We supply vacuum equipment to builders of small analytical instruments and laboratory chambers. They need a small sputter ion pump that holds ultra-high vacuum without oil or vibration, once another pump has roughed the chamber.

1. Volume is 1,000 a year. It is a middle-priced catalogue product: cost matters, but a leak in the field costs more than material.
2. Nitrogen pumping speed of at least 8 L/s, measured at the inlet flange at 10⁻⁶ mbar.
3. Ultimate pressure below 10⁻⁹ mbar; helium leak below 10⁻¹⁰ mbar L/s.
4. Life of 35,000 hours at 10⁻⁶ mbar.
5. The inlet is CF40 to ISO 3669: flange 70 mm across, six 6.7 mm holes on a 58.7 mm circle, tube 38.1 mm.
6. It runs on our present supply, up to +7 kV with an earthed return. The cable's push-pull plug needs a barrel 8.4 mm outside and 6.6 mm inside, with a latch groove 7.2 mm across and 1.5 mm wide, 3 mm from the mouth. The plug's insulating nose is 5.8 x 60 mm and takes a 2.4 mm contact.
7. No live metal within a finger's reach, and a place for a safety earth lead.
8. At most 300 x 200 x 105 mm and 7 kg, hanging from its inlet flange in any attitude.
9. Anything that sticks out takes a 100 N sideways knock at its tip without leaking.
10. Users bake it complete at 200 °C, and sometimes at 270 °C with outer parts taken off by hand tools. Transit protection may come off first.
11. It arrives clean, baked and under vacuum, and is opened with hand tools.
12. Beam instruments stand beside it, so its stray magnetic field must be contained.

---

## What the brief settles

The supply is positive with an earthed return, so the anode is live and the titanium cathodes sit at earth. A triode element needs a negative supply and is out.

The loads are 1 bar on the walls, 7 kV between live and earthed metal, repeated bakes, the pump's weight on its neck, and 100 N on each stub. Tests should go higher: 150 N on each stub, and 200 N from a hand on either end of the yoke. I design the vacuum parts for 300 °C, which leaves margin over 270 °C.

## Keeping the magnets close

Field falls quickly as the magnet gap widens, so the vacuum body sets the layout.

| Choice | Taken | Alternative and why it loses |
|---|---|---|
| Body | Flat-sided box, 50 mm thick | A round tube round the 56 x 41 mm cathode stack needs a 70 mm bore. The gap grows from 52 to about 75 mm |
| Magnets | Ferrite blocks, 92 x 50 x 35 mm | Hot grades of neodymium stop near 200 °C and leave no margin; samarium-cobalt takes the heat but costs several times more |
| Yoke | Closed ring in two halves, plus two plates | A single U slides off more easily, but leaves a 122 x 67 mm mouth open toward the instruments |
| Transit seal | Blank flange with a pinched copper tube | An all-metal valve adds mass and cost for one journey |

The magnets face each other across 52 mm, 1 mm clear of the body on each side. I estimate 0.11 T at the centre and 0.08 T in the outer cells, to be measured.

## Cells and the speed they give

Ten tubes, 17 mm across and 25 mm long, stand in a 5 x 2 block. Each end is 6.5 mm from a 1.5 mm titanium cathode. A U-shaped strap holds the block on four alumina standoffs.

Eight such cells should give 9 to 10 L/s, an estimate still to be tested. The inlet bore is 35.1 mm (9.7 cm²) and about 43 mm long, so it passes 9.7 x 11.7 x 0.47 = 53 L/s. In series with 9.5 L/s that leaves 8.1 L/s. The narrow paths round the element bring it to about 7 to 7.5 L/s at the flange, short of the target. So the block has a fifth pair of cells, which costs 17 mm of length in body, magnets and yoke. Ten cells give 9.5 x 10 / 8 = 11.9 L/s, which the same neck and narrow paths cut to about 8.2 to 8.9 L/s.

Without a screen, a finger in the open inlet could reach the live anode, 54 mm behind the flange face. A flat earthed screen therefore sits in the mouth of the inlet flange, with 1 mm bars 8 mm apart. The bars leave 87% of the bore open, and their thickness brings that to about 82%, so the screen counts as 113 / (1 / 0.82 - 1) = 515 L/s in series. That leaves about 8.1 to 8.7 L/s at the flange. The margin is thin: if the cells only reach the low end of their estimate, 9 x 10 / 8 = 11.3 L/s, the flange may see as little as 7.8 L/s.

## Thin walls under 1 bar

The largest flat panel is 60 x 107 mm inside. As a clamped plate of 2 mm sheet it sees 0.486 x 0.1 x 60² / 2² = 44 MPa. At 1 mm it would see 175 MPa, past the 170 MPa cold yield of 316L even before a bake.

The end plates are 4 and 6 mm thick, and their 3 mm rims cover half the body's edge, so the corner weld fuses right through.

## Holding off 7 kV

- The tightest vacuum gap is 2.5 mm, between the live inner cup (10 mm) and the shell (15 mm bore): 7 / 2.5 = 2.8 kV/mm on average.
- The feedthrough ceramic has 14 mm bare between its cups; each standoff has 8 mm.
- Sputtered titanium would short these surfaces. Small cups shade the standoffs. The inner cup is wider than the 9 mm opening in front of it and shades the feedthrough ceramic.
- The contact's tip lies 55 mm behind a 6.6 mm mouth, out of a finger's reach.

Thin skirts of iron-nickel-cobalt alloy join ceramic to metal, with 6.5 and 8 mm free to flex. The shell is long enough to keep its weld 48 mm, along the metal, from the nearest braze.

## A yoke that comes off for the hot bake

Gap flux is about 0.1 T x 92 x 50 mm = 0.46 mWb. If half returns past the neck, the inlet seam's 195 mm² carries 1.2 T, which mild steel, saturating near 2 T, takes. The other seam is bevelled to a 0.8 mm land, so that it lets go easily, and carries little. The plates, each 5 x 145 mm in section, bridge the halves and carry the rest.

Wing nuts release the plates. One M6 screw holds each half to a bridge on the end wall. With the plates off, the inlet seam carries more flux and the halves cling with an estimated 360 N at most, so two M4 jack screws push the inlet seam open by 6 mm.

## Materials and processes at 1,000 a year

No special die for forming metal pays back at this volume. Sheet, bar and tube do nearly everything.

| Pieces | Material | Process | What it asks of the shape |
|---|---|---|---|
| Yoke halves, plates, magnet locators | Mild steel S235, nickel plated | Laser; halves bent, bevel milled | One bend radius; holes drilled after bending |
| Body halves, brackets, strap, lead | 316L | Laser and bend | Radius of about one thickness |
| Inlet and end walls | 316L | Laser blank, milled | Pilots and sockets that locate the welds |
| Bridge, plate nuts | 316L | Laser, drill, tap | Flat stock thickness |
| Inlet screen | 316L | Laser | Flat, with its rim outside the bore |
| Inlet flange; shipping flange | 304L; 316LN | Turn, drill, mill | Knife edge, recess and the screen's seat in one chucking |
| Shell, sleeve, shields | 316L | Turn | A shoulder at each joint |
| Cups, pin | Kovar | Turn | Braze gaps near 0.05 mm |
| Cells, neck | 316L | Cut tube | Plain lengths |
| Pinch tube | OFHC copper | Cut tube, pinched after the bake | Soft metal |
| Insulator, standoffs | Alumina | Press and fire; insulator ground and metallised | No threads |
| Cathodes | Titanium grade 2 | Laser under argon | Slots that vent the screws |

Bought: magnets, gasket, bolts, screws, washers, wing nuts, soft end cap and label.

## Order of assembly

1. Braze the feedthrough as a stack on the connector sleeve; braze the tube into the shipping flange.
2. Spot weld strap, lead and cells; add standoffs, shields and brackets.
3. Weld neck to inlet flange and wall, and shell to end wall, from the vacuum side. Then tack the screen into its seat in the inlet flange, with the knife edge covered.
4. Weld the brackets to the end wall and the lead to the pin. Inspect through the open sides, then screw on the cathodes.
5. Weld the body halves together, then the inlet wall. Slide in the element and weld the end wall. Leak test, then stitch on the bridge.
6. Bolt on gasket and shipping flange. Leak test, evacuate, bake, pinch off.
7. Fit the yoke halves with magnets, then screws, plates, cap and label.

## Check against the brief

| Need | Verdict |
|---|---|
| 1. Volume and cost | Processes suit 1,000 a year; not costed |
| 2. 8 L/s at the inlet | About 8.1 to 8.7 L/s estimated with the screen in place, but as little as 7.8 if the cells fall at the low end of their estimate: to be measured before release. Below 8, the paths round the element must be widened, as the mass leaves no room for more cells |
| 3. Ultimate pressure, leak | To be tested |
| 4. 35,000 h | To be tested |
| 5. CF40 | Met as drawn: flange 70 mm, six 6.7 mm holes on a 58.7 mm circle, tube 38.1 mm |
| 6. Supply and plug | Plug sizes met: barrel 8.4 and 6.6 mm, groove 7.2 x 1.5 mm, 3 mm from the mouth, contact 2.4 mm; the 5.8 x 60 mm nose has a 6 mm ceramic bore and 61 mm of depth. 7 kV hold-off to be tested |
| 7. Touch, earth | Met at the plug: contact 55 mm deep. Met at an open inlet: the earthed screen's 8 mm openings stop a 12 mm test finger, and the live anode is 51 mm behind them. The supply must still be off before the inlet is opened. M4 earth screw on the yoke |
| 8. Size, mass | Size met: about 287 x 173 x 94 mm over cap, connector and wing nuts, against 300 x 200 x 105 mm. Mass not shown: 6.94 kg as shipped, against 7 kg, of which the fifth pair of cells costs some 0.8 kg (magnets 0.3, yoke and plates 0.4, the rest 0.1). That leaves only 0.06 kg in hand, which yoke and plates 2% over thickness would use up, and it is about 6.7 kg once the blank and its tube are off: to be weighed, and the plates trimmed if it is over. Hanging loads the inlet wall far less than the knock below, about 66 N x 57 mm = 3.8 N m against 100 N x 189 mm = 18.9 N m: to be tested with it |
| 9. 100 N knock | Sleeve root 2,200 / 36 = 61 MPa, against 170 MPa cold yield; copper tube 4,750 / 199 = 24 MPa, against about 35 MPa yield when soft. The 150 N test, applied at the copper's own end, brings the tube to 6,450 / 199 = 32 MPa, close to yield. Both end plates, the welds and brazes, and the tube's pinched edge are also in the path: to be tested |
| 10. Bake | To be tested; above 250 °C plates, yoke and magnets must come off |
| 11. Arrives under vacuum | The pinched tube keeps the vacuum and six bolts open it; vacuum after storage to be tested |
| 12. Stray field | Closed ring and plates; to be measured |

Trade-offs I accept:

- The ferrite and steel make the pump heavy for its speed.
- Screws into a tapped chamber port go in with the yoke off.
- A worn element means cutting the body open.

Still open: the shipping flange may work close to yield at its recess when hot. Its stress under bolt load at 300 °C has to be worked out, and the flange thickened if it yields.

design.py (build123d, millimetres) builds the pieces and their assembly, and ends with product, the parts list, where each made piece names the folder of its shop programs. Its other words: bodies: what moves as one, the first standing still; joins: how the copies of a body hold; order: each copy with the way it comes from, and how far; stands: false if it is held, hung or bolted down; mounted: what a wall, door or bench holds; part_of: the larger machine; yearly: how many are made in a year; spec: the ratings, loads, sizes and flows of such a product; fills: oil, gas, sand, potting or vacuum in a vessel, not drawn.

FILE: design.py
"""Diode sputter ion pump, 10 L/s class at 7 kV, as shipped: blanked off and pinched under vacuum."""
from math import radians, sqrt, tan

from build123d import *


# Yoke and shield plates
YOKE_L, YOKE_W, YOKE_H, YOKE_R = 145, 138, 67, 28
YOKE_T = 8
YOKE_BEND = YOKE_R - YOKE_T
FEED_OPENING = 35
NECK_OPENING = 41
YOKE_SCREW_Y, SIDE_HOLE_X = 29, 9.5
MOUNT_THREAD, EARTH_THREAD = 6, 7  # too long a screw binds before it meets the magnet
# The halves cling with 360 N at most. Two screws jack the inlet seam 6 open, and the other, bevelled to a land, lets go at 120 N or less
SEAM_LAND, SEAM_BEVEL = 0.8, 30
JACK_D, JACK_L, JACK_Z, JACK_THREAD, NOTCH_L, NOTCH_DEPTH = 4, 20, 29.5, 14, 26, 7
JACK_X = (YOKE_T - YOKE_L) / 2
PLATE_T, PLATE_SLOPE, PLATE_TIP_R = 5, 18, 20
# The far yoke half and the lower plate have the same holes as their twins
PLATE_HOLES = {2: [(0, -22), (0, 22), (0, -57), (0, 57), (-53, 0)], 3: [(0, -34), (0, 34), (-25, -57)]}
TIE_Y, TIE_D, TIE_PITCH, TIE_L, TIE_HEAD_H, WING_NUT_H = 74, 4.83, 25.4 / 32, 82.55, 3.4, 5.5  # 10-32 UNF
TIE_WASHER_T, LOCK_WASHER_T, EARTH_WASHER_T, WING_TURN = 0.6, 0.7, 0.5, 84
AXIS_Z = TIE_HEAD_H + TIE_WASHER_T + PLATE_T + YOKE_H / 2
LABEL_L, LABEL_W, LABEL_T, LABEL_X = 40, 15, 0.15, 49
CLEAR = {2.5: 3.1, 5: 5.5, 6: 7}

# CF40 flange, gasket and tube (ISO 3669)
CF_D, CF_T, CF_CIRCLE, CF_HOLE, CF_BOLTS = 70, 12.7, 58.7, 6.7, 6
RECESS_D, RECESS_DEPTH = 48.3, 1.2
KNIFE_D, KNIFE_DEPTH, KNIFE_ANGLE, KNIFE_BACK = 41.9, 0.65, 20, 0.2
GASKET_D, GASKET_BORE, GASKET_T = 48.15, 37, 2
NECK_D, NECK_WALL, NECK_SOCKET = 38.1, 1.5, 8
LEAK_GROOVE_W, LEAK_GROOVE_DEPTH = 1.5, 1.2
CF_X, CF_CHAMFER = -96.5, 0.5
SCREEN_D, SCREEN_T, SCREEN_BAR, SCREEN_PITCH = 36.8, 1, 1, 9
SCREEN_SEAT = RECESS_DEPTH + 0.5 + SCREEN_T  # sunk by 0.5, so that its tacks clear the gasket
BLANK_T, NUT_T, NUT_W = 6, 6, 11
HUB_D, HUB_H, SPOT_FACE_D = 43, 4.5, 15  # the coned back ribs the thin flange between its bolts
FLANGE_BOLT_L = 25  # for shipping; a chamber's port takes M6x35, or if tapped M6x20, put in with the yoke off
BRAZE_PLAY, WELD_PLAY = 0.1, 0.3  # on the diameter of a seat

# Pinch-off tube and its cap
TUBE_D, TUBE_L = 14, 51
TUBE_WALL, TUBE_SOCKET, PINCH_L, PINCH_EDGE = 2, 8, 12, 1
CAP_L, CAP_WALL, CAP_CROWN, CAP_DRIP = 23, 0.8, 1.5, 3
CAP_GRIP = 0.5
TUBE_X = CF_X - BLANK_T - HUB_H + TUBE_SOCKET

# Vacuum body
BODY_L, BODY_W, BODY_H, BODY_T, BODY_BEND = 109, 50, 64, 2, 2
WALL_T, WALL_LAP, PILOT_H, PILOT_PLAY, SEAT_H = 4, 1, 1, 0.5, 2
BRIDGE_L, BRIDGE_W, BRIDGE_T = 76, 44, 6
END_X = YOKE_L / 2 - YOKE_T - BRIDGE_T - WALL_T
INLET_X = END_X + 2 * PILOT_H - BODY_L
NECK_X = CF_X + CF_T - NECK_SOCKET
NECK_L = INLET_X - NECK_WALL - NECK_X
ROOM_H, ROOM_W = BODY_H - 2 * BODY_T, BODY_W - 2 * BODY_T
PILOT = (ROOM_H - PILOT_PLAY, ROOM_W - PILOT_PLAY, BODY_BEND)
WALL = (ROOM_H + 2 * WALL_LAP, ROOM_W + 2 * WALL_LAP, BODY_BEND + WALL_LAP)

# Magnets, north facing south across 52 mm: 0.11 T at the centre, 0.08 T in the outer cells
MAGNET_L, MAGNET_H, MAGNET_T = 92, 50, 35
LOCATOR_L, LOCATOR_H, LOCATOR_PLAY = 101, 59, 0.5
LOCATOR_Y = YOKE_W / 2 - YOKE_R + sqrt(YOKE_BEND ** 2 - (LOCATOR_L / 2 - YOKE_L / 2 + YOKE_R) ** 2)

# Pumping element
CELL_D, CELL_WALL, CELL_L, COLUMNS, ROWS = 17, 0.5, 25, 5, 2
SHEET_T, SHEET_BEND = 1.5, 1.5
STRAP_L, STRAP_W = 83, 12
STRAP_X, STRAP_Z = COLUMNS * CELL_D / 2 + SHEET_T, ROWS * CELL_D / 2 + SHEET_T
STANDOFF_D, STANDOFF_L, SPIGOT_D, SPIGOT_L, SPIGOT_HOLE = 7, 8, 4, 2.5, 4.3
STANDOFF_PITCH = 3 * CELL_D  # each spigot ends in the valley between two cells
SHIELD_D, SHIELD_H, SHIELD_T = 11, 4.5, 0.5
CATHODE_L, CATHODE_H, CATHODE_GAP, CATHODE_SLOT = 95, 56, 6.5, 7
BRACKET_L, BRACKET_W, BRACKET_LEG, BRACKET_T, BRACKET_BEND = 103, CELL_L + 2 * CATHODE_GAP, 12, 2, 2
BRACKET_X, BRACKET_Z = END_X - BRACKET_L / 2, STRAP_Z + STANDOFF_L + SHIELD_T + BRACKET_T
SEAT = (2 * (BRACKET_Z - BRACKET_T) - PILOT_PLAY, BRACKET_W - 2 * BRACKET_T - PILOT_PLAY, BRACKET_BEND)
CATHODE_SCREW, CATHODE_SCREW_X, CATHODE_SCREW_Z = 2.5, 40.5, 21.5
LEAD_X, LEAD_W, LEAD_T, LEAD_BEND, LEAD_LAP, LEAD_TAB = 46.5, 3, 0.5, 0.5, 4, 14

# High-voltage feedthrough
SHELL_D, SLEEVE_X = 17, 106
RIM_D, RIM_L, STEP_D, STEP_L, SLEEVE_D, SLEEVE_L = 17.6, 2.5, 13, 4.5, 8.4, 26.5
RIM_CHAMFER, TIP_CHAMFER = 0.8, 0.3
SLEEVE_BORE, LATCH_D, LATCH_W, LATCH_AT, INSULATOR_BORE, CONTACT_D, CONTACT_L = 6.6, 7.2, 1.5, 3, 6, 2.4, 10
# Inside of the feedthrough
SHELL_X = END_X - SEAT_H
SHELL_L, SHELL_BORE, SHELL_SEAT, SHELL_SEAT_L, SHELL_FLOOR = SLEEVE_X - SHELL_X, 15, 15.2, 6, 2.5
NOSE_D, NOSE_L, OPENING_D = 14, SEAT_H + WALL_T, 9
SLEEVE_SPIGOT, SLEEVE_RELIEF, CUP_SOCKET = 5, 12, 2.5
INSULATOR_D, INSULATOR_L, BAND_D, BAND_L = 10, 20, 9, 3
CUP_D, CUP_BORE, CUP_FLOOR, OUTER_CUP_L, INNER_CUP_L = 10, BAND_D + BRAZE_PLAY, 4, 12, 15
INSULATOR_X = SLEEVE_X + CUP_SOCKET - OUTER_CUP_L + BAND_L - INSULATOR_L
INNER_CUP_X = INSULATOR_X + BAND_L - INNER_CUP_L
PIN_D, PIN_L, TAIL_D, TAIL_L = 3.5, INNER_CUP_X - LEAD_X, 1.5, LEAD_LAP + 1
LEAD_RISE = STRAP_Z - TAIL_D / 2

UP = (Align.CENTER, Align.CENTER, Align.MIN)
DOWN = (Align.CENTER, Align.CENTER, Align.MAX)


def barrel(d, z0, z1, mode=Mode.ADD):
    """One diameter of a round piece."""
    with Locations((0, 0, z0)):
        Cylinder(d / 2, z1 - z0, align=UP, mode=mode)


def ring(outside, bore, length):
    with BuildPart() as p:
        barrel(outside, 0, length)
        Hole(bore / 2)
    return p.part


def channel(width, leg, length, thickness, radius):
    """Bent U section along x, its back on z = 0 and its legs upward."""
    with BuildPart() as p:
        with BuildSketch(Plane.YZ):
            with Locations((0, leg)):
                RectangleRounded(width, 2 * leg, radius + thickness)
                RectangleRounded(width - 2 * thickness, 2 * (leg - thickness), radius, mode=Mode.SUBTRACT)
            Rectangle(width, 2 * leg, mode=Mode.INTERSECT)
        extrude(amount=length / 2, both=True)
    return p.part


def knife_profile():
    """Radius and depth of the CF40 seal face, from the floor over the knife edge to the wall."""
    fall = (RECESS_D - KNIFE_D) / 2 * tan(radians(KNIFE_ANGLE))
    return [(KNIFE_D / 2 - KNIFE_BACK, -RECESS_DEPTH), (KNIFE_D / 2, -KNIFE_DEPTH), (RECESS_D / 2, -KNIFE_DEPTH - fall)]


def cf_flange(thickness):
    """CF40 blank with its seal face on z = 0."""
    with BuildPart() as p:
        barrel(CF_D, -thickness, 0)
        chamfer(p.edges().filter_by(GeomType.CIRCLE), CF_CHAMFER)
        with BuildSketch(Plane.XZ):
            Polygon((0, 0), (0, -RECESS_DEPTH), *knife_profile(), (RECESS_D / 2, 0), align=None)
        revolve(axis=Axis.Z, mode=Mode.SUBTRACT)
        with PolarLocations(CF_CIRCLE / 2, CF_BOLTS):
            Hole(CF_HOLE / 2)
    return p.part


def wall():
    """Its pilot enters the body, and its rim covers half the body's edge, so that the corner weld fuses right through."""
    with BuildPart() as p:
        with BuildSketch():
            RectangleRounded(*PILOT)
        extrude(amount=PILOT_H)
        with BuildSketch(Plane.XY.offset(PILOT_H)):
            RectangleRounded(*WALL)
        extrude(amount=WALL_T - PILOT_H)
    return p.part


def make_yoke_half():
    seam, inside, bevel = YOKE_W / 2, YOKE_L / 2 - YOKE_T, YOKE_T - SEAM_LAND
    with BuildPart() as p:
        add(channel(YOKE_L, seam, YOKE_H, YOKE_T, YOKE_BEND))
        with BuildSketch(Plane.XZ):  # feedthrough leg
            with Locations((0, seam)):
                Circle(FEED_OPENING / 2)
            with Locations((0, seam - YOKE_SCREW_Y)):
                Circle(CLEAR[6] / 2)
        extrude(amount=-YOKE_L, mode=Mode.SUBTRACT)
        with BuildSketch(Plane.YZ):  # the bevel also leads the leg on to the bridge
            Polygon((inside, seam), (inside, seam - bevel / tan(radians(SEAM_BEVEL))), (inside + bevel, seam), align=None)
        extrude(amount=YOKE_H, both=True, mode=Mode.SUBTRACT)
        with BuildSketch(Plane.XZ):  # inlet leg, with a notch for the jack screw's key
            with Locations((0, seam)):
                Circle(NECK_OPENING / 2)
            with Locations((YOKE_H / 2, seam - JACK_THREAD - NOTCH_L / 2)):
                Rectangle(2 * NOTCH_DEPTH, NOTCH_L)
        extrude(amount=YOKE_L, mode=Mode.SUBTRACT)
        with Locations((JACK_Z, JACK_X, seam)):
            Hole(JACK_D / 2, JACK_THREAD)
        with Locations(Pos(0, -SIDE_HOLE_X) * Rot(180, 0, 0)):
            CounterBoreHole(5 / 2, 6 / 2, MOUNT_THREAD)  # M6 mounting thread
        with Locations(Pos(0, SIDE_HOLE_X) * Rot(180, 0, 0)):
            CounterBoreHole(3.3 / 2, 4 / 2, EARTH_THREAD)  # M4 earth thread
    return p.part


def make_shield_plate():
    corner = YOKE_W / 2 - YOKE_R + YOKE_R * tan(radians(90 - PLATE_SLOPE) / 2)
    tip = corner + YOKE_L / 2 * tan(radians(PLATE_SLOPE))
    with BuildPart() as p:
        with BuildSketch() as s:
            Polygon((YOKE_L / 2, -corner), (YOKE_L / 2, corner), (0, tip),
                    (-YOKE_L / 2, corner), (-YOKE_L / 2, -corner), (0, -tip), align=None)
            left, _, right = s.vertices().group_by(Axis.X)
            fillet(left + right, YOKE_R)
            fillet(s.vertices().filter_by_position(Axis.X, -1, 1), PLATE_TIP_R)
            with GridLocations(0, 2 * TIE_Y, 1, 2):
                Circle(CLEAR[5] / 2, mode=Mode.SUBTRACT)
        extrude(amount=PLATE_T)
        for d, places in PLATE_HOLES.items():
            with Locations(*places):
                Hole(d / 2)
    return p.part


def make_inlet_flange():
    with BuildPart() as p:
        add(cf_flange(CF_T))
        Hole(NECK_D / 2 - NECK_WALL)
        barrel(NECK_D + WELD_PLAY, -CF_T, NECK_SOCKET - CF_T, Mode.SUBTRACT)
        barrel(SCREEN_D + WELD_PLAY, -SCREEN_SEAT, 0, Mode.SUBTRACT)
        with BuildSketch():  # leak-test grooves
            Rectangle(LEAK_GROOVE_W, CF_D)
            Circle(RECESS_D / 2 - 1, mode=Mode.SUBTRACT)
        extrude(amount=-LEAK_GROOVE_DEPTH, mode=Mode.SUBTRACT)
    return p.part


def make_inlet_screen():
    """Earthed bars that keep fingers from the live anode when the inlet is open."""
    with BuildPart() as p:
        barrel(SCREEN_D, 0, SCREEN_T)
        with BuildSketch():  # openings
            Circle(NECK_D / 2 - NECK_WALL)
            with GridLocations(SCREEN_PITCH, 0, 3, 1):
                Rectangle(SCREEN_BAR, NECK_D, mode=Mode.SUBTRACT)
            Rectangle(NECK_D, SCREEN_BAR, mode=Mode.SUBTRACT)
        extrude(amount=SCREEN_T, mode=Mode.SUBTRACT)
    return p.part


def make_shipping_flange():
    back = -BLANK_T - HUB_H
    with BuildPart() as p:
        add(cf_flange(BLANK_T))
        with BuildPart(), Locations((0, 0, back)):
            Cone(HUB_D / 2, CF_D / 2 - CF_CHAMFER, HUB_H, align=UP)
            with PolarLocations(CF_CIRCLE / 2, CF_BOLTS):
                Hole(SPOT_FACE_D / 2)
        Hole(TUBE_D / 2 - TUBE_WALL)
        barrel(TUBE_D + BRAZE_PLAY, back, back + TUBE_SOCKET, Mode.SUBTRACT)
    return p.part


def make_gasket():
    """As bitten by both knife edges."""
    with BuildPart() as p:
        Cylinder(GASKET_D / 2, GASKET_T)
        Hole(GASKET_BORE / 2)
        with BuildSketch(Plane.XZ):
            Polygon(*reversed(knife_profile()), align=None)
            mirror(about=Plane.XZ)
        revolve(axis=Axis.Z, mode=Mode.SUBTRACT)
    return p.part


def make_plate_nut():
    pitch = 360 / CF_BOLTS
    with BuildPart() as p:
        with BuildSketch():
            with BuildLine(mode=Mode.PRIVATE):
                arc = CenterArc((0, 0), CF_CIRCLE / 2, 0, pitch)
            SlotArc(arc, NUT_W)
        extrude(amount=NUT_T)
        with PolarLocations(CF_CIRCLE / 2, 2, 0, 2 * pitch):
            Hole(6 / 2)  # M6
    return p.part


def make_pinch_tube():
    """As cold welded shut after the bake."""
    with BuildPart() as p:
        barrel(TUBE_D, 0, TUBE_L)
        with BuildSketch(Plane.XZ):
            Polygon((TUBE_D / 2, TUBE_L - PINCH_L), (TUBE_D / 2, TUBE_L), (PINCH_EDGE / 2, TUBE_L), align=None)
            mirror(about=Plane.YZ)
        extrude(amount=TUBE_D, both=True, mode=Mode.SUBTRACT)
        with BuildPart(mode=Mode.SUBTRACT):
            barrel(TUBE_D - 2 * TUBE_WALL, 0, TUBE_L)
            with BuildSketch(Plane.XZ):
                knee = TUBE_L - PINCH_L - 2 * TUBE_WALL
                Polygon((0, 0), (TUBE_D / 2, 0), (TUBE_D / 2, knee), (0, knee + PINCH_L), align=None)
                mirror(about=Plane.YZ)
            extrude(amount=TUBE_D, both=True, mode=Mode.INTERSECT)
    return p.part


def make_neck():
    return ring(NECK_D, NECK_D - 2 * NECK_WALL, NECK_L)


def make_body_half():
    return channel(BODY_H, BODY_W / 2, BODY_L, BODY_T, BODY_BEND)


def make_inlet_wall():
    with BuildPart() as p:
        add(wall())
        Hole(NECK_D / 2 - NECK_WALL)
        barrel(NECK_D + WELD_PLAY, NECK_WALL, WALL_T, Mode.SUBTRACT)  # the neck stands on a weld lip of its own thickness
    return p.part


def make_end_wall():
    with BuildPart() as p:
        add(wall())
        with BuildSketch():  # both brackets fit over this seat
            RectangleRounded(*SEAT)
        extrude(amount=-SEAT_H)
        Hole((NOSE_D + WELD_PLAY) / 2)
    return p.part


def make_yoke_bridge():
    """One flat seat for both yoke halves, centred by the feedthrough."""
    with BuildPart() as p:
        with BuildSketch():
            RectangleRounded(BRIDGE_W, BRIDGE_L, 2)
        extrude(amount=BRIDGE_T)
        Hole((RIM_D + WELD_PLAY) / 2)
        with GridLocations(0, 2 * YOKE_SCREW_Y, 1, 2):
            Hole(6 / 2)  # M6
    return p.part


def make_magnet_locator():
    """A frame round the magnet's back; its ends lie in the yoke's bends."""
    with BuildPart() as p:
        with BuildSketch():
            Rectangle(LOCATOR_L, LOCATOR_H)
            RectangleRounded(MAGNET_L + 2 * LOCATOR_PLAY, MAGNET_H + 2 * LOCATOR_PLAY, 2, mode=Mode.SUBTRACT)
        extrude(amount=WALL_T)
    return p.part


def make_anode_cell():
    return ring(CELL_D, CELL_D - 2 * CELL_WALL, CELL_L)


def make_anode_strap():
    with BuildPart() as p:
        add(channel(2 * STRAP_Z, STRAP_L, STRAP_W, SHEET_T, SHEET_BEND))
        with BuildSketch(Plane.XZ), Locations((0, STRAP_X)), GridLocations(0, STANDOFF_PITCH, 1, 2):
            Circle(SPIGOT_HOLE / 2)
        extrude(amount=STRAP_Z, both=True, mode=Mode.SUBTRACT)
    return p.part


def make_anode_lead():
    """A cranked ribbon from pin to strap: it gives, so the anode puts no load on the seals."""
    with BuildPart() as p:
        with BuildSketch(Plane.XZ.shift_origin((0, 0, LEAD_T / 2))):
            with BuildLine():
                FilletPolyline((-LEAD_LAP, 0), (0, 0), (0, LEAD_RISE), (LEAD_TAB, LEAD_RISE), radius=LEAD_BEND + LEAD_T / 2)
            trace(line_width=LEAD_T)
        extrude(amount=LEAD_W / 2, both=True)
    return p.part


def make_standoff():
    with BuildPart() as p:
        barrel(STANDOFF_D, 0, STANDOFF_L)
        barrel(SPIGOT_D, -SPIGOT_L, STANDOFF_L + SPIGOT_L)
        chamfer(p.edges().filter_by(GeomType.CIRCLE).sort_by(Axis.Z)[::5], 0.3)
    return p.part


def make_standoff_shield():
    with BuildPart() as p:
        barrel(SHIELD_D, 0, SHIELD_H)
        barrel(SHIELD_D - 2 * SHIELD_T, SHIELD_T, SHIELD_H, Mode.SUBTRACT)
        Hole(SPIGOT_HOLE / 2)
    return p.part


def make_bracket():
    with BuildPart() as p:
        add(Pos(BRACKET_X, 0) * channel(BRACKET_W, BRACKET_LEG, BRACKET_L, BRACKET_T, BRACKET_BEND))
        with GridLocations(STANDOFF_PITCH, 0, 2, 1):
            Hole(SPIGOT_HOLE / 2)
        with BuildSketch(Plane.XZ), Locations((0, BRACKET_Z - CATHODE_SCREW_Z)), GridLocations(2 * CATHODE_SCREW_X, 0, 2, 1):
            Circle(CATHODE_SCREW / 2)  # tapped
        extrude(amount=BRACKET_W, both=True, mode=Mode.SUBTRACT)
    return p.part


def make_cathode():
    with BuildPart() as p:
        with BuildSketch():
            RectangleRounded(CATHODE_L, CATHODE_H, 3)
            with GridLocations(2 * CATHODE_SCREW_X, 2 * CATHODE_SCREW_Z, 2, 2):
                SlotOverall(CATHODE_SLOT, CLEAR[CATHODE_SCREW], mode=Mode.SUBTRACT)  # vents past the screw's head
        extrude(amount=SHEET_T)
    return p.part


def make_feedthrough_shell():
    """The opening in its nose is narrower than the inner cup, which thus shades the ceramic from sputtered metal."""
    with BuildPart() as p:
        barrel(NOSE_D, 0, NOSE_L)
        barrel(SHELL_D, NOSE_L, SHELL_L)
        Hole(OPENING_D / 2)
        barrel(SHELL_BORE, NOSE_L + SHELL_FLOOR, SHELL_L, Mode.SUBTRACT)
        barrel(SHELL_SEAT, SHELL_L - SHELL_SEAT_L, SHELL_L, Mode.SUBTRACT)
    return p.part


def make_connector_sleeve():
    with BuildPart() as p:
        barrel(RIM_D, 0, RIM_L)
        chamfer(p.edges().sort_by(Axis.Z)[-1], RIM_CHAMFER)
        barrel(STEP_D, 0, STEP_L)
        chamfer(p.edges().sort_by(Axis.Z)[-1], RIM_CHAMFER)
        barrel(SLEEVE_D, 0, SLEEVE_L)
        chamfer(p.edges().sort_by(Axis.Z)[-1], TIP_CHAMFER)
        barrel(SHELL_SEAT - BRAZE_PLAY, -SLEEVE_SPIGOT, 0)
        Hole(SLEEVE_BORE / 2)
        barrel(SLEEVE_RELIEF, -SLEEVE_SPIGOT, 0, Mode.SUBTRACT)
        barrel(CUP_D + BRAZE_PLAY, 0, CUP_SOCKET, Mode.SUBTRACT)
        barrel(LATCH_D, SLEEVE_L - LATCH_AT - LATCH_W, SLEEVE_L - LATCH_AT, Mode.SUBTRACT)
    return p.part


def make_insulator():
    """The cups butt on its collar and shrink on to its two metallised bands."""
    with BuildPart() as p:
        barrel(BAND_D, 0, INSULATOR_L)
        Hole(INSULATOR_BORE / 2)
        chamfer(p.edges().filter_by(GeomType.CIRCLE).group_by(SortBy.RADIUS)[0], TIP_CHAMFER)
        add(Pos(0, 0, BAND_L) * ring(INSULATOR_D, BAND_D, INSULATOR_L - 2 * BAND_L))
    return p.part


def make_outer_cup():
    """A thin skirt, free for 6.5 mm between ceramic and steel to take up their unlike expansion."""
    return ring(CUP_D, CUP_BORE, OUTER_CUP_L)


def make_inner_cup():
    """Free for 8 mm between ceramic and floor. It is live, so the air round the contact within bears no field."""
    with BuildPart() as p:
        barrel(CUP_D, 0, INNER_CUP_L)
        chamfer(p.edges().sort_by(Axis.Z)[0], TIP_CHAMFER)
        barrel(CUP_BORE, CUP_FLOOR, INNER_CUP_L, Mode.SUBTRACT)
        Hole((CONTACT_D + BRAZE_PLAY) / 2)
    return p.part


def make_pin():
    """Its shoulder, on z = 0, squares it on the inner cup."""
    with BuildPart() as p:
        barrel(PIN_D, TAIL_L - PIN_L, 0)
        barrel(TAIL_D, -PIN_L, 0)  # thin enough to spot weld to the lead
        barrel(CONTACT_D, 0, CONTACT_L)
        chamfer(p.edges().sort_by(Axis.Z)[-1], TIP_CHAMFER)
    return p.part


# Bought parts


def make_magnet():
    with BuildPart() as p:
        Box(MAGNET_L, MAGNET_H, MAGNET_T, align=DOWN)
        chamfer(p.edges(), 1.5)
    return p.part


def make_cap():
    """Dip-moulded, with the drip on its crown; the tube's edge lies on z = 0."""
    with BuildPart() as p:
        barrel(TUBE_D + 2 * CAP_WALL, -CAP_L, CAP_CROWN)
        fillet(p.edges().sort_by(Axis.Z)[-1], CAP_CROWN)
        with Locations((0, 0, CAP_CROWN)):
            Sphere(CAP_DRIP)
        barrel(TUBE_D - CAP_GRIP, -CAP_L, 0, Mode.SUBTRACT)
    return p.part


def make_label():
    with BuildPart() as p:
        with BuildSketch():
            RectangleRounded(LABEL_W, LABEL_L, 1)
        extrude(amount=LABEL_T)
    return p.part


def make_pan_screw(d, length, head, high):
    with BuildPart() as p:
        barrel(head, 0, high)
        fillet(p.edges().sort_by(Axis.Z)[-1], high * 0.55)
        barrel(d, -length, 0)
        with BuildSketch(Plane.XY.offset(high)):
            Rectangle(d, d / 4)
            Rectangle(d / 4, d)
        extrude(amount=-d / 2, mode=Mode.SUBTRACT)
    return p.part


def make_socket_screw(d, length, head, high, key, crown):
    with BuildPart() as p:
        barrel(head, 0, high)
        fillet(p.edges().sort_by(Axis.Z)[-1], crown)
        barrel(d, -length, 0)
        with BuildSketch(Plane.XY.offset(high)):
            RegularPolygon(key / 2, 6, major_radius=False)
        extrude(amount=-0.6 * high, mode=Mode.SUBTRACT)
    return p.part


def make_flange_bolt():
    with BuildPart() as p:
        with BuildSketch():
            RegularPolygon(10 / 2, 6, major_radius=False)
        extrude(amount=4)
        barrel(6, -FLANGE_BOLT_L, 0)
    return p.part


def make_jack_screw():
    with BuildPart() as p:
        barrel(JACK_D, -JACK_L, 0)
        with BuildSketch():
            RegularPolygon(2 / 2, 6, major_radius=False)
        extrude(amount=-2.5, mode=Mode.SUBTRACT)
    return p.part


def make_lock_washer(bore, outside, thickness):
    """As tightened, its teeth pressed flat."""
    with BuildPart() as p:
        with BuildSketch():
            Circle(outside / 2)
            with PolarLocations(outside / 2, 10):
                Rectangle(2, outside / 8, mode=Mode.SUBTRACT)
        extrude(amount=thickness)
        Hole(bore / 2)
    return p.part


def make_wing_nut():
    with BuildPart() as p:
        Cone(5.7, 4.4, WING_NUT_H, align=UP)
        with BuildSketch(Plane.XZ) as s:
            Polygon((3, 0.5), (10, 4.5), (13.5, 12), (7, 13), (3, WING_NUT_H), align=None)
            fillet(s.vertices().sort_by(Axis.X)[-3:], 2.2)
            mirror(about=Plane.YZ)
        extrude(amount=1.8, both=True)
        Hole(TIE_D / 2)
    return p.part


# Places


def along(x, y=0, way=1):
    """A place at the height of the pump's axis, with the piece's z along x."""
    return Pos(x, y, AXIS_Z) * Rot(0, 90 * way, 0)


def both(place):
    """That place and its twin, half a turn about the pump's axis."""
    return [Pos(0, 0, AXIS_Z) * Rot(turn, 0, 0) * place for turn in (0, 180)]


def side(x, y):
    """A place y to the near side of the axis, with the piece's z outward."""
    return Pos(x, -y, 0) * Rot(90, 0, 0)


if __name__ == "__main__":
    centre = Pos(0, 0, AXIS_Z)
    top = AXIS_Z + YOKE_H / 2 + PLATE_T
    bolts = [along(CF_X - BLANK_T, way=-1) * at for at in PolarLocations(CF_CIRCLE / 2, CF_BOLTS)]
    posts = [at for x in (-STANDOFF_PITCH / 2, STANDOFF_PITCH / 2) for at in both(Pos(x, 0, 0))]
    cathodes = both(side(0, BRACKET_W / 2))
    cathode_holes = list(GridLocations(2 * CATHODE_SCREW_X, 2 * CATHODE_SCREW_Z, 2, 2))
    yoke_screws = [along(YOKE_L / 2, y) for y in (-YOKE_SCREW_Y, YOKE_SCREW_Y)]
    earth = centre * side(SIDE_HOLE_X, YOKE_W / 2)
    assembly = Compound(children=[
        *[at * make_body_half() for at in both(Pos((INLET_X + END_X) / 2, -BODY_W / 2, 0) * Rot(-90, 0, 0))],  # Body half
        along(INLET_X, way=-1) * make_inlet_wall(),  # Inlet wall-1
        along(END_X) * make_end_wall(),  # End wall-1
        along(END_X + WALL_T) * make_yoke_bridge(),  # Yoke bridge-1
        along(NECK_X) * make_neck(),  # Neck-1
        along(CF_X, way=-1) * make_inlet_flange(),  # Inlet flange-1
        along(CF_X + SCREEN_SEAT, way=-1) * make_inlet_screen(),  # Inlet screen-1
        along(CF_X) * make_gasket(),  # Gasket-1
        along(CF_X) * make_shipping_flange(),  # Shipping flange-1
        along(TUBE_X, way=-1) * make_pinch_tube(),  # Pinch tube-1
        along(TUBE_X - TUBE_L, way=-1) * make_cap(),  # Cap-1
        *[at * Rot(0, 0, 30) * make_flange_bolt() for at in bolts],  # Flange bolt
        *[along(CF_X + CF_T) * Rot(0, 0, turn) * make_plate_nut() for turn in (0, 120, 240)],  # Plate nut
        *[centre * side(0, -CELL_L / 2) * at * make_anode_cell() for at in GridLocations(CELL_D, CELL_D, COLUMNS, ROWS)],  # Anode cell
        along(STRAP_X, way=-1) * Rot(0, 0, 90) * make_anode_strap(),  # Anode strap-1
        centre * Pos(LEAD_X, 0, TAIL_D / 2) * Rot(0, 0, 180) * make_anode_lead(),  # Anode lead-1
        *[at * Pos(0, 0, -STRAP_Z - STANDOFF_L) * make_standoff() for at in posts],  # Standoff
        *[at * Pos(0, 0, BRACKET_T - BRACKET_Z) * make_standoff_shield() for at in posts],  # Standoff shield
        *[at * make_bracket() for at in both(Pos(0, 0, -BRACKET_Z))],  # Bracket
        *[at * make_cathode() for at in cathodes],  # Cathode
        *[at * hole * Pos(0, 0, SHEET_T) * make_socket_screw(CATHODE_SCREW, 4, 4.7, 1.4, 1.5, 1.1) for at in cathodes for hole in cathode_holes],  # Cathode screw
        along(SHELL_X) * make_feedthrough_shell(),  # Feedthrough shell-1
        along(SLEEVE_X) * make_connector_sleeve(),  # Connector sleeve-1
        along(SLEEVE_X + CUP_SOCKET, way=-1) * make_outer_cup(),  # Outer cup-1
        along(INSULATOR_X) * make_insulator(),  # Insulator-1
        along(INNER_CUP_X) * make_inner_cup(),  # Inner cup-1
        along(INNER_CUP_X) * make_pin(),  # Pin-1
        *[at * make_yoke_half() for at in both(Pos(0, -YOKE_W / 2, 0) * Rot(-90, 0, -90))],  # Yoke half
        *[at * make_magnet_locator() for at in both(side(0, LOCATOR_Y - WALL_T))],  # Magnet locator
        *[at * make_jack_screw() for at in both(Pos(0, 0, JACK_Z) * side(JACK_X, JACK_L))],  # Jack screw
        *[at * make_magnet() for at in both(side(0, YOKE_W / 2 - YOKE_T))],  # Magnet
        *[at * make_lock_washer(6.4, 11, LOCK_WASHER_T) for at in yoke_screws],  # Lock washer
        *[at * Pos(0, 0, LOCK_WASHER_T) * make_socket_screw(6, 16, 10, 6, 5, 0.6) for at in yoke_screws],  # Yoke screw
        earth * make_lock_washer(4.3, 8, EARTH_WASHER_T),  # Earth washer-1
        earth * Pos(0, 0, EARTH_WASHER_T) * make_pan_screw(4, 6, 8, 3.1),  # Earth screw-1
        *[at * make_shield_plate() for at in both(Pos(0, 0, YOKE_H / 2))],  # Shield plate
        *[Pos(0, y, TIE_HEAD_H) * Rot(180, 0, 0) * make_pan_screw(TIE_D, TIE_L, 9.5, TIE_HEAD_H) for y in (-TIE_Y, TIE_Y)],  # Tie screw
        *[Pos(0, y, TIE_HEAD_H) * make_lock_washer(5.3, 10, TIE_WASHER_T) for y in (-TIE_Y, TIE_Y)],  # Tie washer
        *[Pos(0, y, top) * Rot(0, 0, WING_TURN) * make_wing_nut() for y in (-TIE_Y, TIE_Y)],  # Wing nut
        Pos(LABEL_X, 0, top) * make_label(),  # Label-1
    ])


def copies(name, *numbers):
    return [f"{name}-{n}" for n in numbers]


def made(name, material="stainless steel 316L", finish="stainless steel", **more):
    return {name: {"folder": name.lower().replace(" ", "_"), "material": material, "finish": finish, **more}}


def put(names, way, travel):
    return {"put": names, "from": way, "travel": travel}


LEFT, RIGHT, NEAR, FAR, BELOW, ABOVE = [-1, 0, 0], [1, 0, 0], [0, -1, 0], [0, 1, 0], [0, 0, -1], [0, 0, 1]
CELLS = copies("Anode cell", *range(1, COLUMNS * ROWS + 1))
SIX = range(1, CF_BOLTS + 1)

product = {
    "name": "Sputter ion pump, 10 L/s class",
    "yearly": 1000,
    "pieces": {
        **made("Body half"), **made("Inlet wall"), **made("End wall"), **made("Yoke bridge"), **made("Neck"),
        **made("Inlet screen"), **made("Inlet flange", "stainless steel 304L"), **made("Shipping flange", "stainless steel 316LN"), **made("Plate nut"),
        **made("Anode cell"), **made("Anode strap"), **made("Anode lead"), **made("Standoff shield"), **made("Bracket"),
        **made("Feedthrough shell", finish="#cdb98a stainless steel"),  # straw tint from the bake
        **made("Connector sleeve", finish="#cdb98a stainless steel"),
        **made("Outer cup", "nickel alloy Kovar", "nickel"),
        **made("Inner cup", "nickel alloy Kovar", "nickel"),
        **made("Pin", "nickel alloy Kovar", "nickel"),
        **made("Insulator", "ceramic Al2O3", "white ceramic"),
        **made("Standoff", "ceramic Al2O3", "white ceramic"),
        **made("Cathode", "titanium grade 2", "titanium"),
        **made("Pinch tube", "copper OFHC", "copper", set=True),
        **made("Yoke half", "mild steel S235", "satin nickel"),
        **made("Shield plate", "mild steel S235", "satin nickel"),
        **made("Magnet locator", "mild steel S235", "satin nickel"),
        "Magnet": {"bought": "ferrite block magnet grade 8, ground to 92 x 50 x 35", "material": "ferrite magnet", "finish": "dark grey ceramic", "grams": 785},
        # The gasket is bought flat and drawn as the knife edges leave it
        "Gasket": {"bought": "CF40 copper gasket, annealed", "material": "copper OFHC", "finish": "copper", "grams": 13},
        "Cap": {"bought": "soft vinyl end cap 14 x 23", "material": "TPE", "finish": "black plastic", "grams": 2},
        "Label": {"bought": "foil warning label with bakeable silicone adhesive", "material": "aluminium 1050-H14", "finish": "#c9ced6 paint", "grams": 0.2},
        "Flange bolt": {"bought": "ISO4017 M6x25", "material": "stainless steel 316", "finish": "stainless steel"},  # A4-80, with anti-seize
        "Jack screw": {"bought": "ISO4026 M4x20", "material": "stainless steel 304", "finish": "stainless steel"},
        "Cathode screw": {"bought": "ISO7380 M2.5x4", "material": "stainless steel 316", "finish": "stainless steel"},
        "Yoke screw": {"bought": "ISO4762 M6x16", "material": "stainless steel 304", "finish": "stainless steel"},
        "Lock washer": {"bought": "toothed lock washer DIN 6797 A 6.4", "material": "stainless spring steel 301", "finish": "stainless steel", "grams": 0.27},
        "Earth screw": {"bought": "ISO7045 M4x6", "material": "stainless steel 304", "finish": "stainless steel"},
        "Earth washer": {"bought": "toothed lock washer DIN 6797 A 4.3", "material": "stainless spring steel 301", "finish": "stainless steel", "grams": 0.1},
        "Tie screw": {"bought": "pan head machine screw 10-32 x 3-1/4, ASME B18.6.3", "material": "cold-heading steel C10C", "finish": "zinc steel", "grams": 12,
                      "threads": [{"male": True, "d": TIE_D, "pitch": TIE_PITCH, "from": [0, 0, -TIE_L / 2], "to": [0, 0, -TIE_L]}]},
        "Tie washer": {"bought": "toothed lock washer DIN 6797 A 5.3", "material": "stainless spring steel 301", "finish": "stainless steel", "grams": 0.2},
        "Wing nut": {"bought": "wing nut 10-32 heavy, ASME B18.6.9", "material": "cold-heading steel C10C", "finish": "zinc steel", "grams": 6,
                     "threads": [{"male": False, "d": TIE_D, "pitch": TIE_PITCH, "from": [0, 0, 0], "to": [0, 0, WING_NUT_H]}]},
    },
    "bodies": {"pump": []},
    "joins": [
        # vacuum brazed; the feedthrough stands on its sleeve, each piece on a shoulder of the one below
        ["Insulator-1", "Outer cup-1", "braze"], ["Insulator-1", "Inner cup-1", "braze"], ["Pin-1", "Inner cup-1", "braze"],
        ["Outer cup-1", "Connector sleeve-1", "braze"], ["Feedthrough shell-1", "Connector sleeve-1", "braze"],
        ["Pinch tube-1", "Shipping flange-1", "braze"],
        # spot welded
        *[[cell, "Anode strap-1", "weld"] for cell in CELLS],
        *[[a, b, "weld"] for a, b in [*zip(CELLS[::ROWS], CELLS[1::ROWS]), *zip(CELLS, CELLS[ROWS:])]],
        ["Anode lead-1", "Anode strap-1", "weld"], ["Anode lead-1", "Pin-1", "weld"],
        # TIG welded from the vacuum side
        ["Neck-1", "Inlet wall-1", "weld"], ["Neck-1", "Inlet flange-1", "weld"], ["Inlet screen-1", "Inlet flange-1", "weld"], ["Feedthrough shell-1", "End wall-1", "weld"],
        # TIG welded right through: the halves on a mandrel that sizes them, the walls with argon inside
        ["Body half-1", "Body half-2", "weld"],
        *[[end, half, "weld"] for end in ("Inlet wall-1", "End wall-1") for half in copies("Body half", 1, 2)],
        # 2 mm fillets outside the legs only, before the cathodes go on
        *[[bracket, "End wall-1", "weld"] for bracket in copies("Bracket", 1, 2)],
        # outside the vacuum; the bridge is stitched along its long edges after the leak test
        ["Yoke bridge-1", "End wall-1", "weld"],
        *[[f"Magnet locator-{n}", f"Yoke half-{n}", "weld"] for n in (1, 2)],
        *[[f"Magnet-{n}", f"Yoke half-{n}", "magnet"] for n in (1, 2)],
        ["Cap-1", "Pinch tube-1", "press"], ["Label-1", "Shield plate-1", "glue"],
    ],
    "order": [
        {"group": "feedthrough", "steps": [
            {"put": ["Connector sleeve-1"]}, put(["Outer cup-1"], LEFT, 15), put(["Insulator-1"], LEFT, 15),
            put(["Inner cup-1"], LEFT, 15), put(["Pin-1"], LEFT, 15), put(["Feedthrough shell-1"], LEFT, 65)]},
        {"group": "blank", "steps": [{"put": ["Shipping flange-1"]}, put(["Pinch tube-1"], LEFT, 20)]},
        {"group": "anode", "steps": [
            {"put": ["Anode strap-1"]}, put(["Anode lead-1"], ABOVE, 25), *[put([cell], NEAR, 35) for cell in reversed(CELLS)],
            put(copies("Standoff", 1, 3), BELOW, 15), put(copies("Standoff shield", 1, 3), BELOW, 15), put(["Bracket-1"], BELOW, 25),
            put(copies("Standoff", 2, 4), ABOVE, 15), put(copies("Standoff shield", 2, 4), ABOVE, 15), put(["Bracket-2"], ABOVE, 25)]},
        {"group": "inlet", "steps": [{"put": ["Inlet flange-1"]}, put(["Neck-1"], RIGHT, 20), put(["Inlet wall-1"], RIGHT, 20), put(["Inlet screen-1"], LEFT, 15)]},
        # Brackets and lead are welded and inspected through the open sides, which the cathodes then close
        {"group": "end", "steps": [
            {"put": ["End wall-1"]}, put(["@feedthrough"], RIGHT, 20), put(["@anode"], LEFT, 20),
            put(["Cathode-1"], NEAR, 20), put(copies("Cathode screw", 1, 2, 3, 4), NEAR, 15),
            put(["Cathode-2"], FAR, 20), put(copies("Cathode screw", 5, 6, 7, 8), FAR, 15)]},
        {"put": ["Body half-1"]}, put(["Body half-2"], FAR, 30),
        put(["@inlet"], LEFT, 30), put(["@end"], RIGHT, 112), put(["Yoke bridge-1"], RIGHT, 80),
        put(["Gasket-1"], LEFT, 20), put(["@blank"], LEFT, 25),
        put(["Plate nut-1"], BELOW, 40), put(["Plate nut-2"], ABOVE, 40), put(["Plate nut-3"], NEAR, 40),
        put(copies("Flange bolt", *SIX), LEFT, 35),
        # Here the pump is evacuated and baked, and only then is its tube pinched off
        *[{"group": f"{name} pole", "steps": [
            {"put": [f"Yoke half-{n}"]}, put([f"Magnet locator-{n}"], way, 70), put([f"Jack screw-{n}"], way, 25), put([f"Magnet-{n}"], way, 70)]}
          for n, name, way in ((1, "near", FAR), (2, "far", NEAR))],
        # The jack screws stand out to take the pull, and are then backed off until the seam shuts
        put(["@near pole"], NEAR, 60), put(["@far pole"], FAR, 60),
        put(copies("Lock washer", 1, 2), RIGHT, 15), put(copies("Yoke screw", 1, 2), RIGHT, 25),
        put(["Earth washer-1"], NEAR, 10), put(["Earth screw-1"], NEAR, 15),
        put(["Shield plate-2"], BELOW, 30), put(["Shield plate-1"], ABOVE, 30),
        put(copies("Tie washer", 1, 2), BELOW, 10), put(copies("Tie screw", 1, 2), BELOW, 95), put(copies("Wing nut", 1, 2), ABOVE, 20),
        put(["Cap-1"], LEFT, 30), put(["Label-1"], ABOVE, 10),
    ],
    "stands": False,
    "mounted": ["Inlet flange-1"],  # in use the chamber takes the place of the shipping flange
    "part_of": "ultra-high vacuum system",
    "fills": [{"in": "Body half-1", "of": "vacuum", "litres": 0.29}],
    "spec": {
        "mates": [["Inlet flange-1", "CF40 flange", [CF_X, 0, AXIS_Z], LEFT],
                  ["Connector sleeve-1", "10 kV push-pull plug", [SLEEVE_X + SLEEVE_L, 0, AXIS_Z], RIGHT]],
        "vacuum": ["Body half-1", "Body half-2", "Inlet wall-1", "End wall-1", "Neck-1", "Inlet flange-1", "Gasket-1", "Shipping flange-1",
                   "Pinch tube-1", "Feedthrough shell-1", "Connector sleeve-1", "Outer cup-1", "Insulator-1", "Inner cup-1", "Pin-1"],
        "wetted": ["Inlet screen-1", "Cathode-1", "Cathode-2", *CELLS, "Anode strap-1", "Anode lead-1", "Bracket-1", "Bracket-2",
                   *copies("Standoff", 1, 2, 3, 4), *copies("Standoff shield", 1, 2, 3, 4), *copies("Cathode screw", *range(1, 9))],
        # Baked with the cap off, and above 250 C with plates, yoke and magnets off too
        # Direct current from a limited supply: 1 W at 1e-6 mbar, briefly 40 W at the start
        "mbar": 1e-10, "bake_c": 300, "volts": 7000, "watts": 1, "grams": 6940,
        # The pump has no outlet: the gas ends in the cells
        "flows": [{"of": "nitrogen", "bar": -1, "in": [NECK_X + NECK_SOCKET, 0, AXIS_Z], "out": [0, 0, AXIS_Z + CELL_D / 2], "bore": 6}],
        "loads": [{"in": "Body half-1", "bar": -1},
                  # a hand on either end of the yoke, and a knock on each stub
                  *[{"on": "Shield plate-1", "newtons": 200, "way": BELOW, "at": [x, 0, AXIS_Z + YOKE_H / 2 + PLATE_T]} for x in (-YOKE_L / 2, YOKE_L / 2)],
                  {"on": "Connector sleeve-1", "newtons": 150, "way": BELOW, "at": [SLEEVE_X + SLEEVE_L, 0, AXIS_Z]},
                  {"on": "Pinch tube-1", "newtons": 150, "way": BELOW, "at": [TUBE_X - TUBE_L, 0, AXIS_Z]}],
    },
}
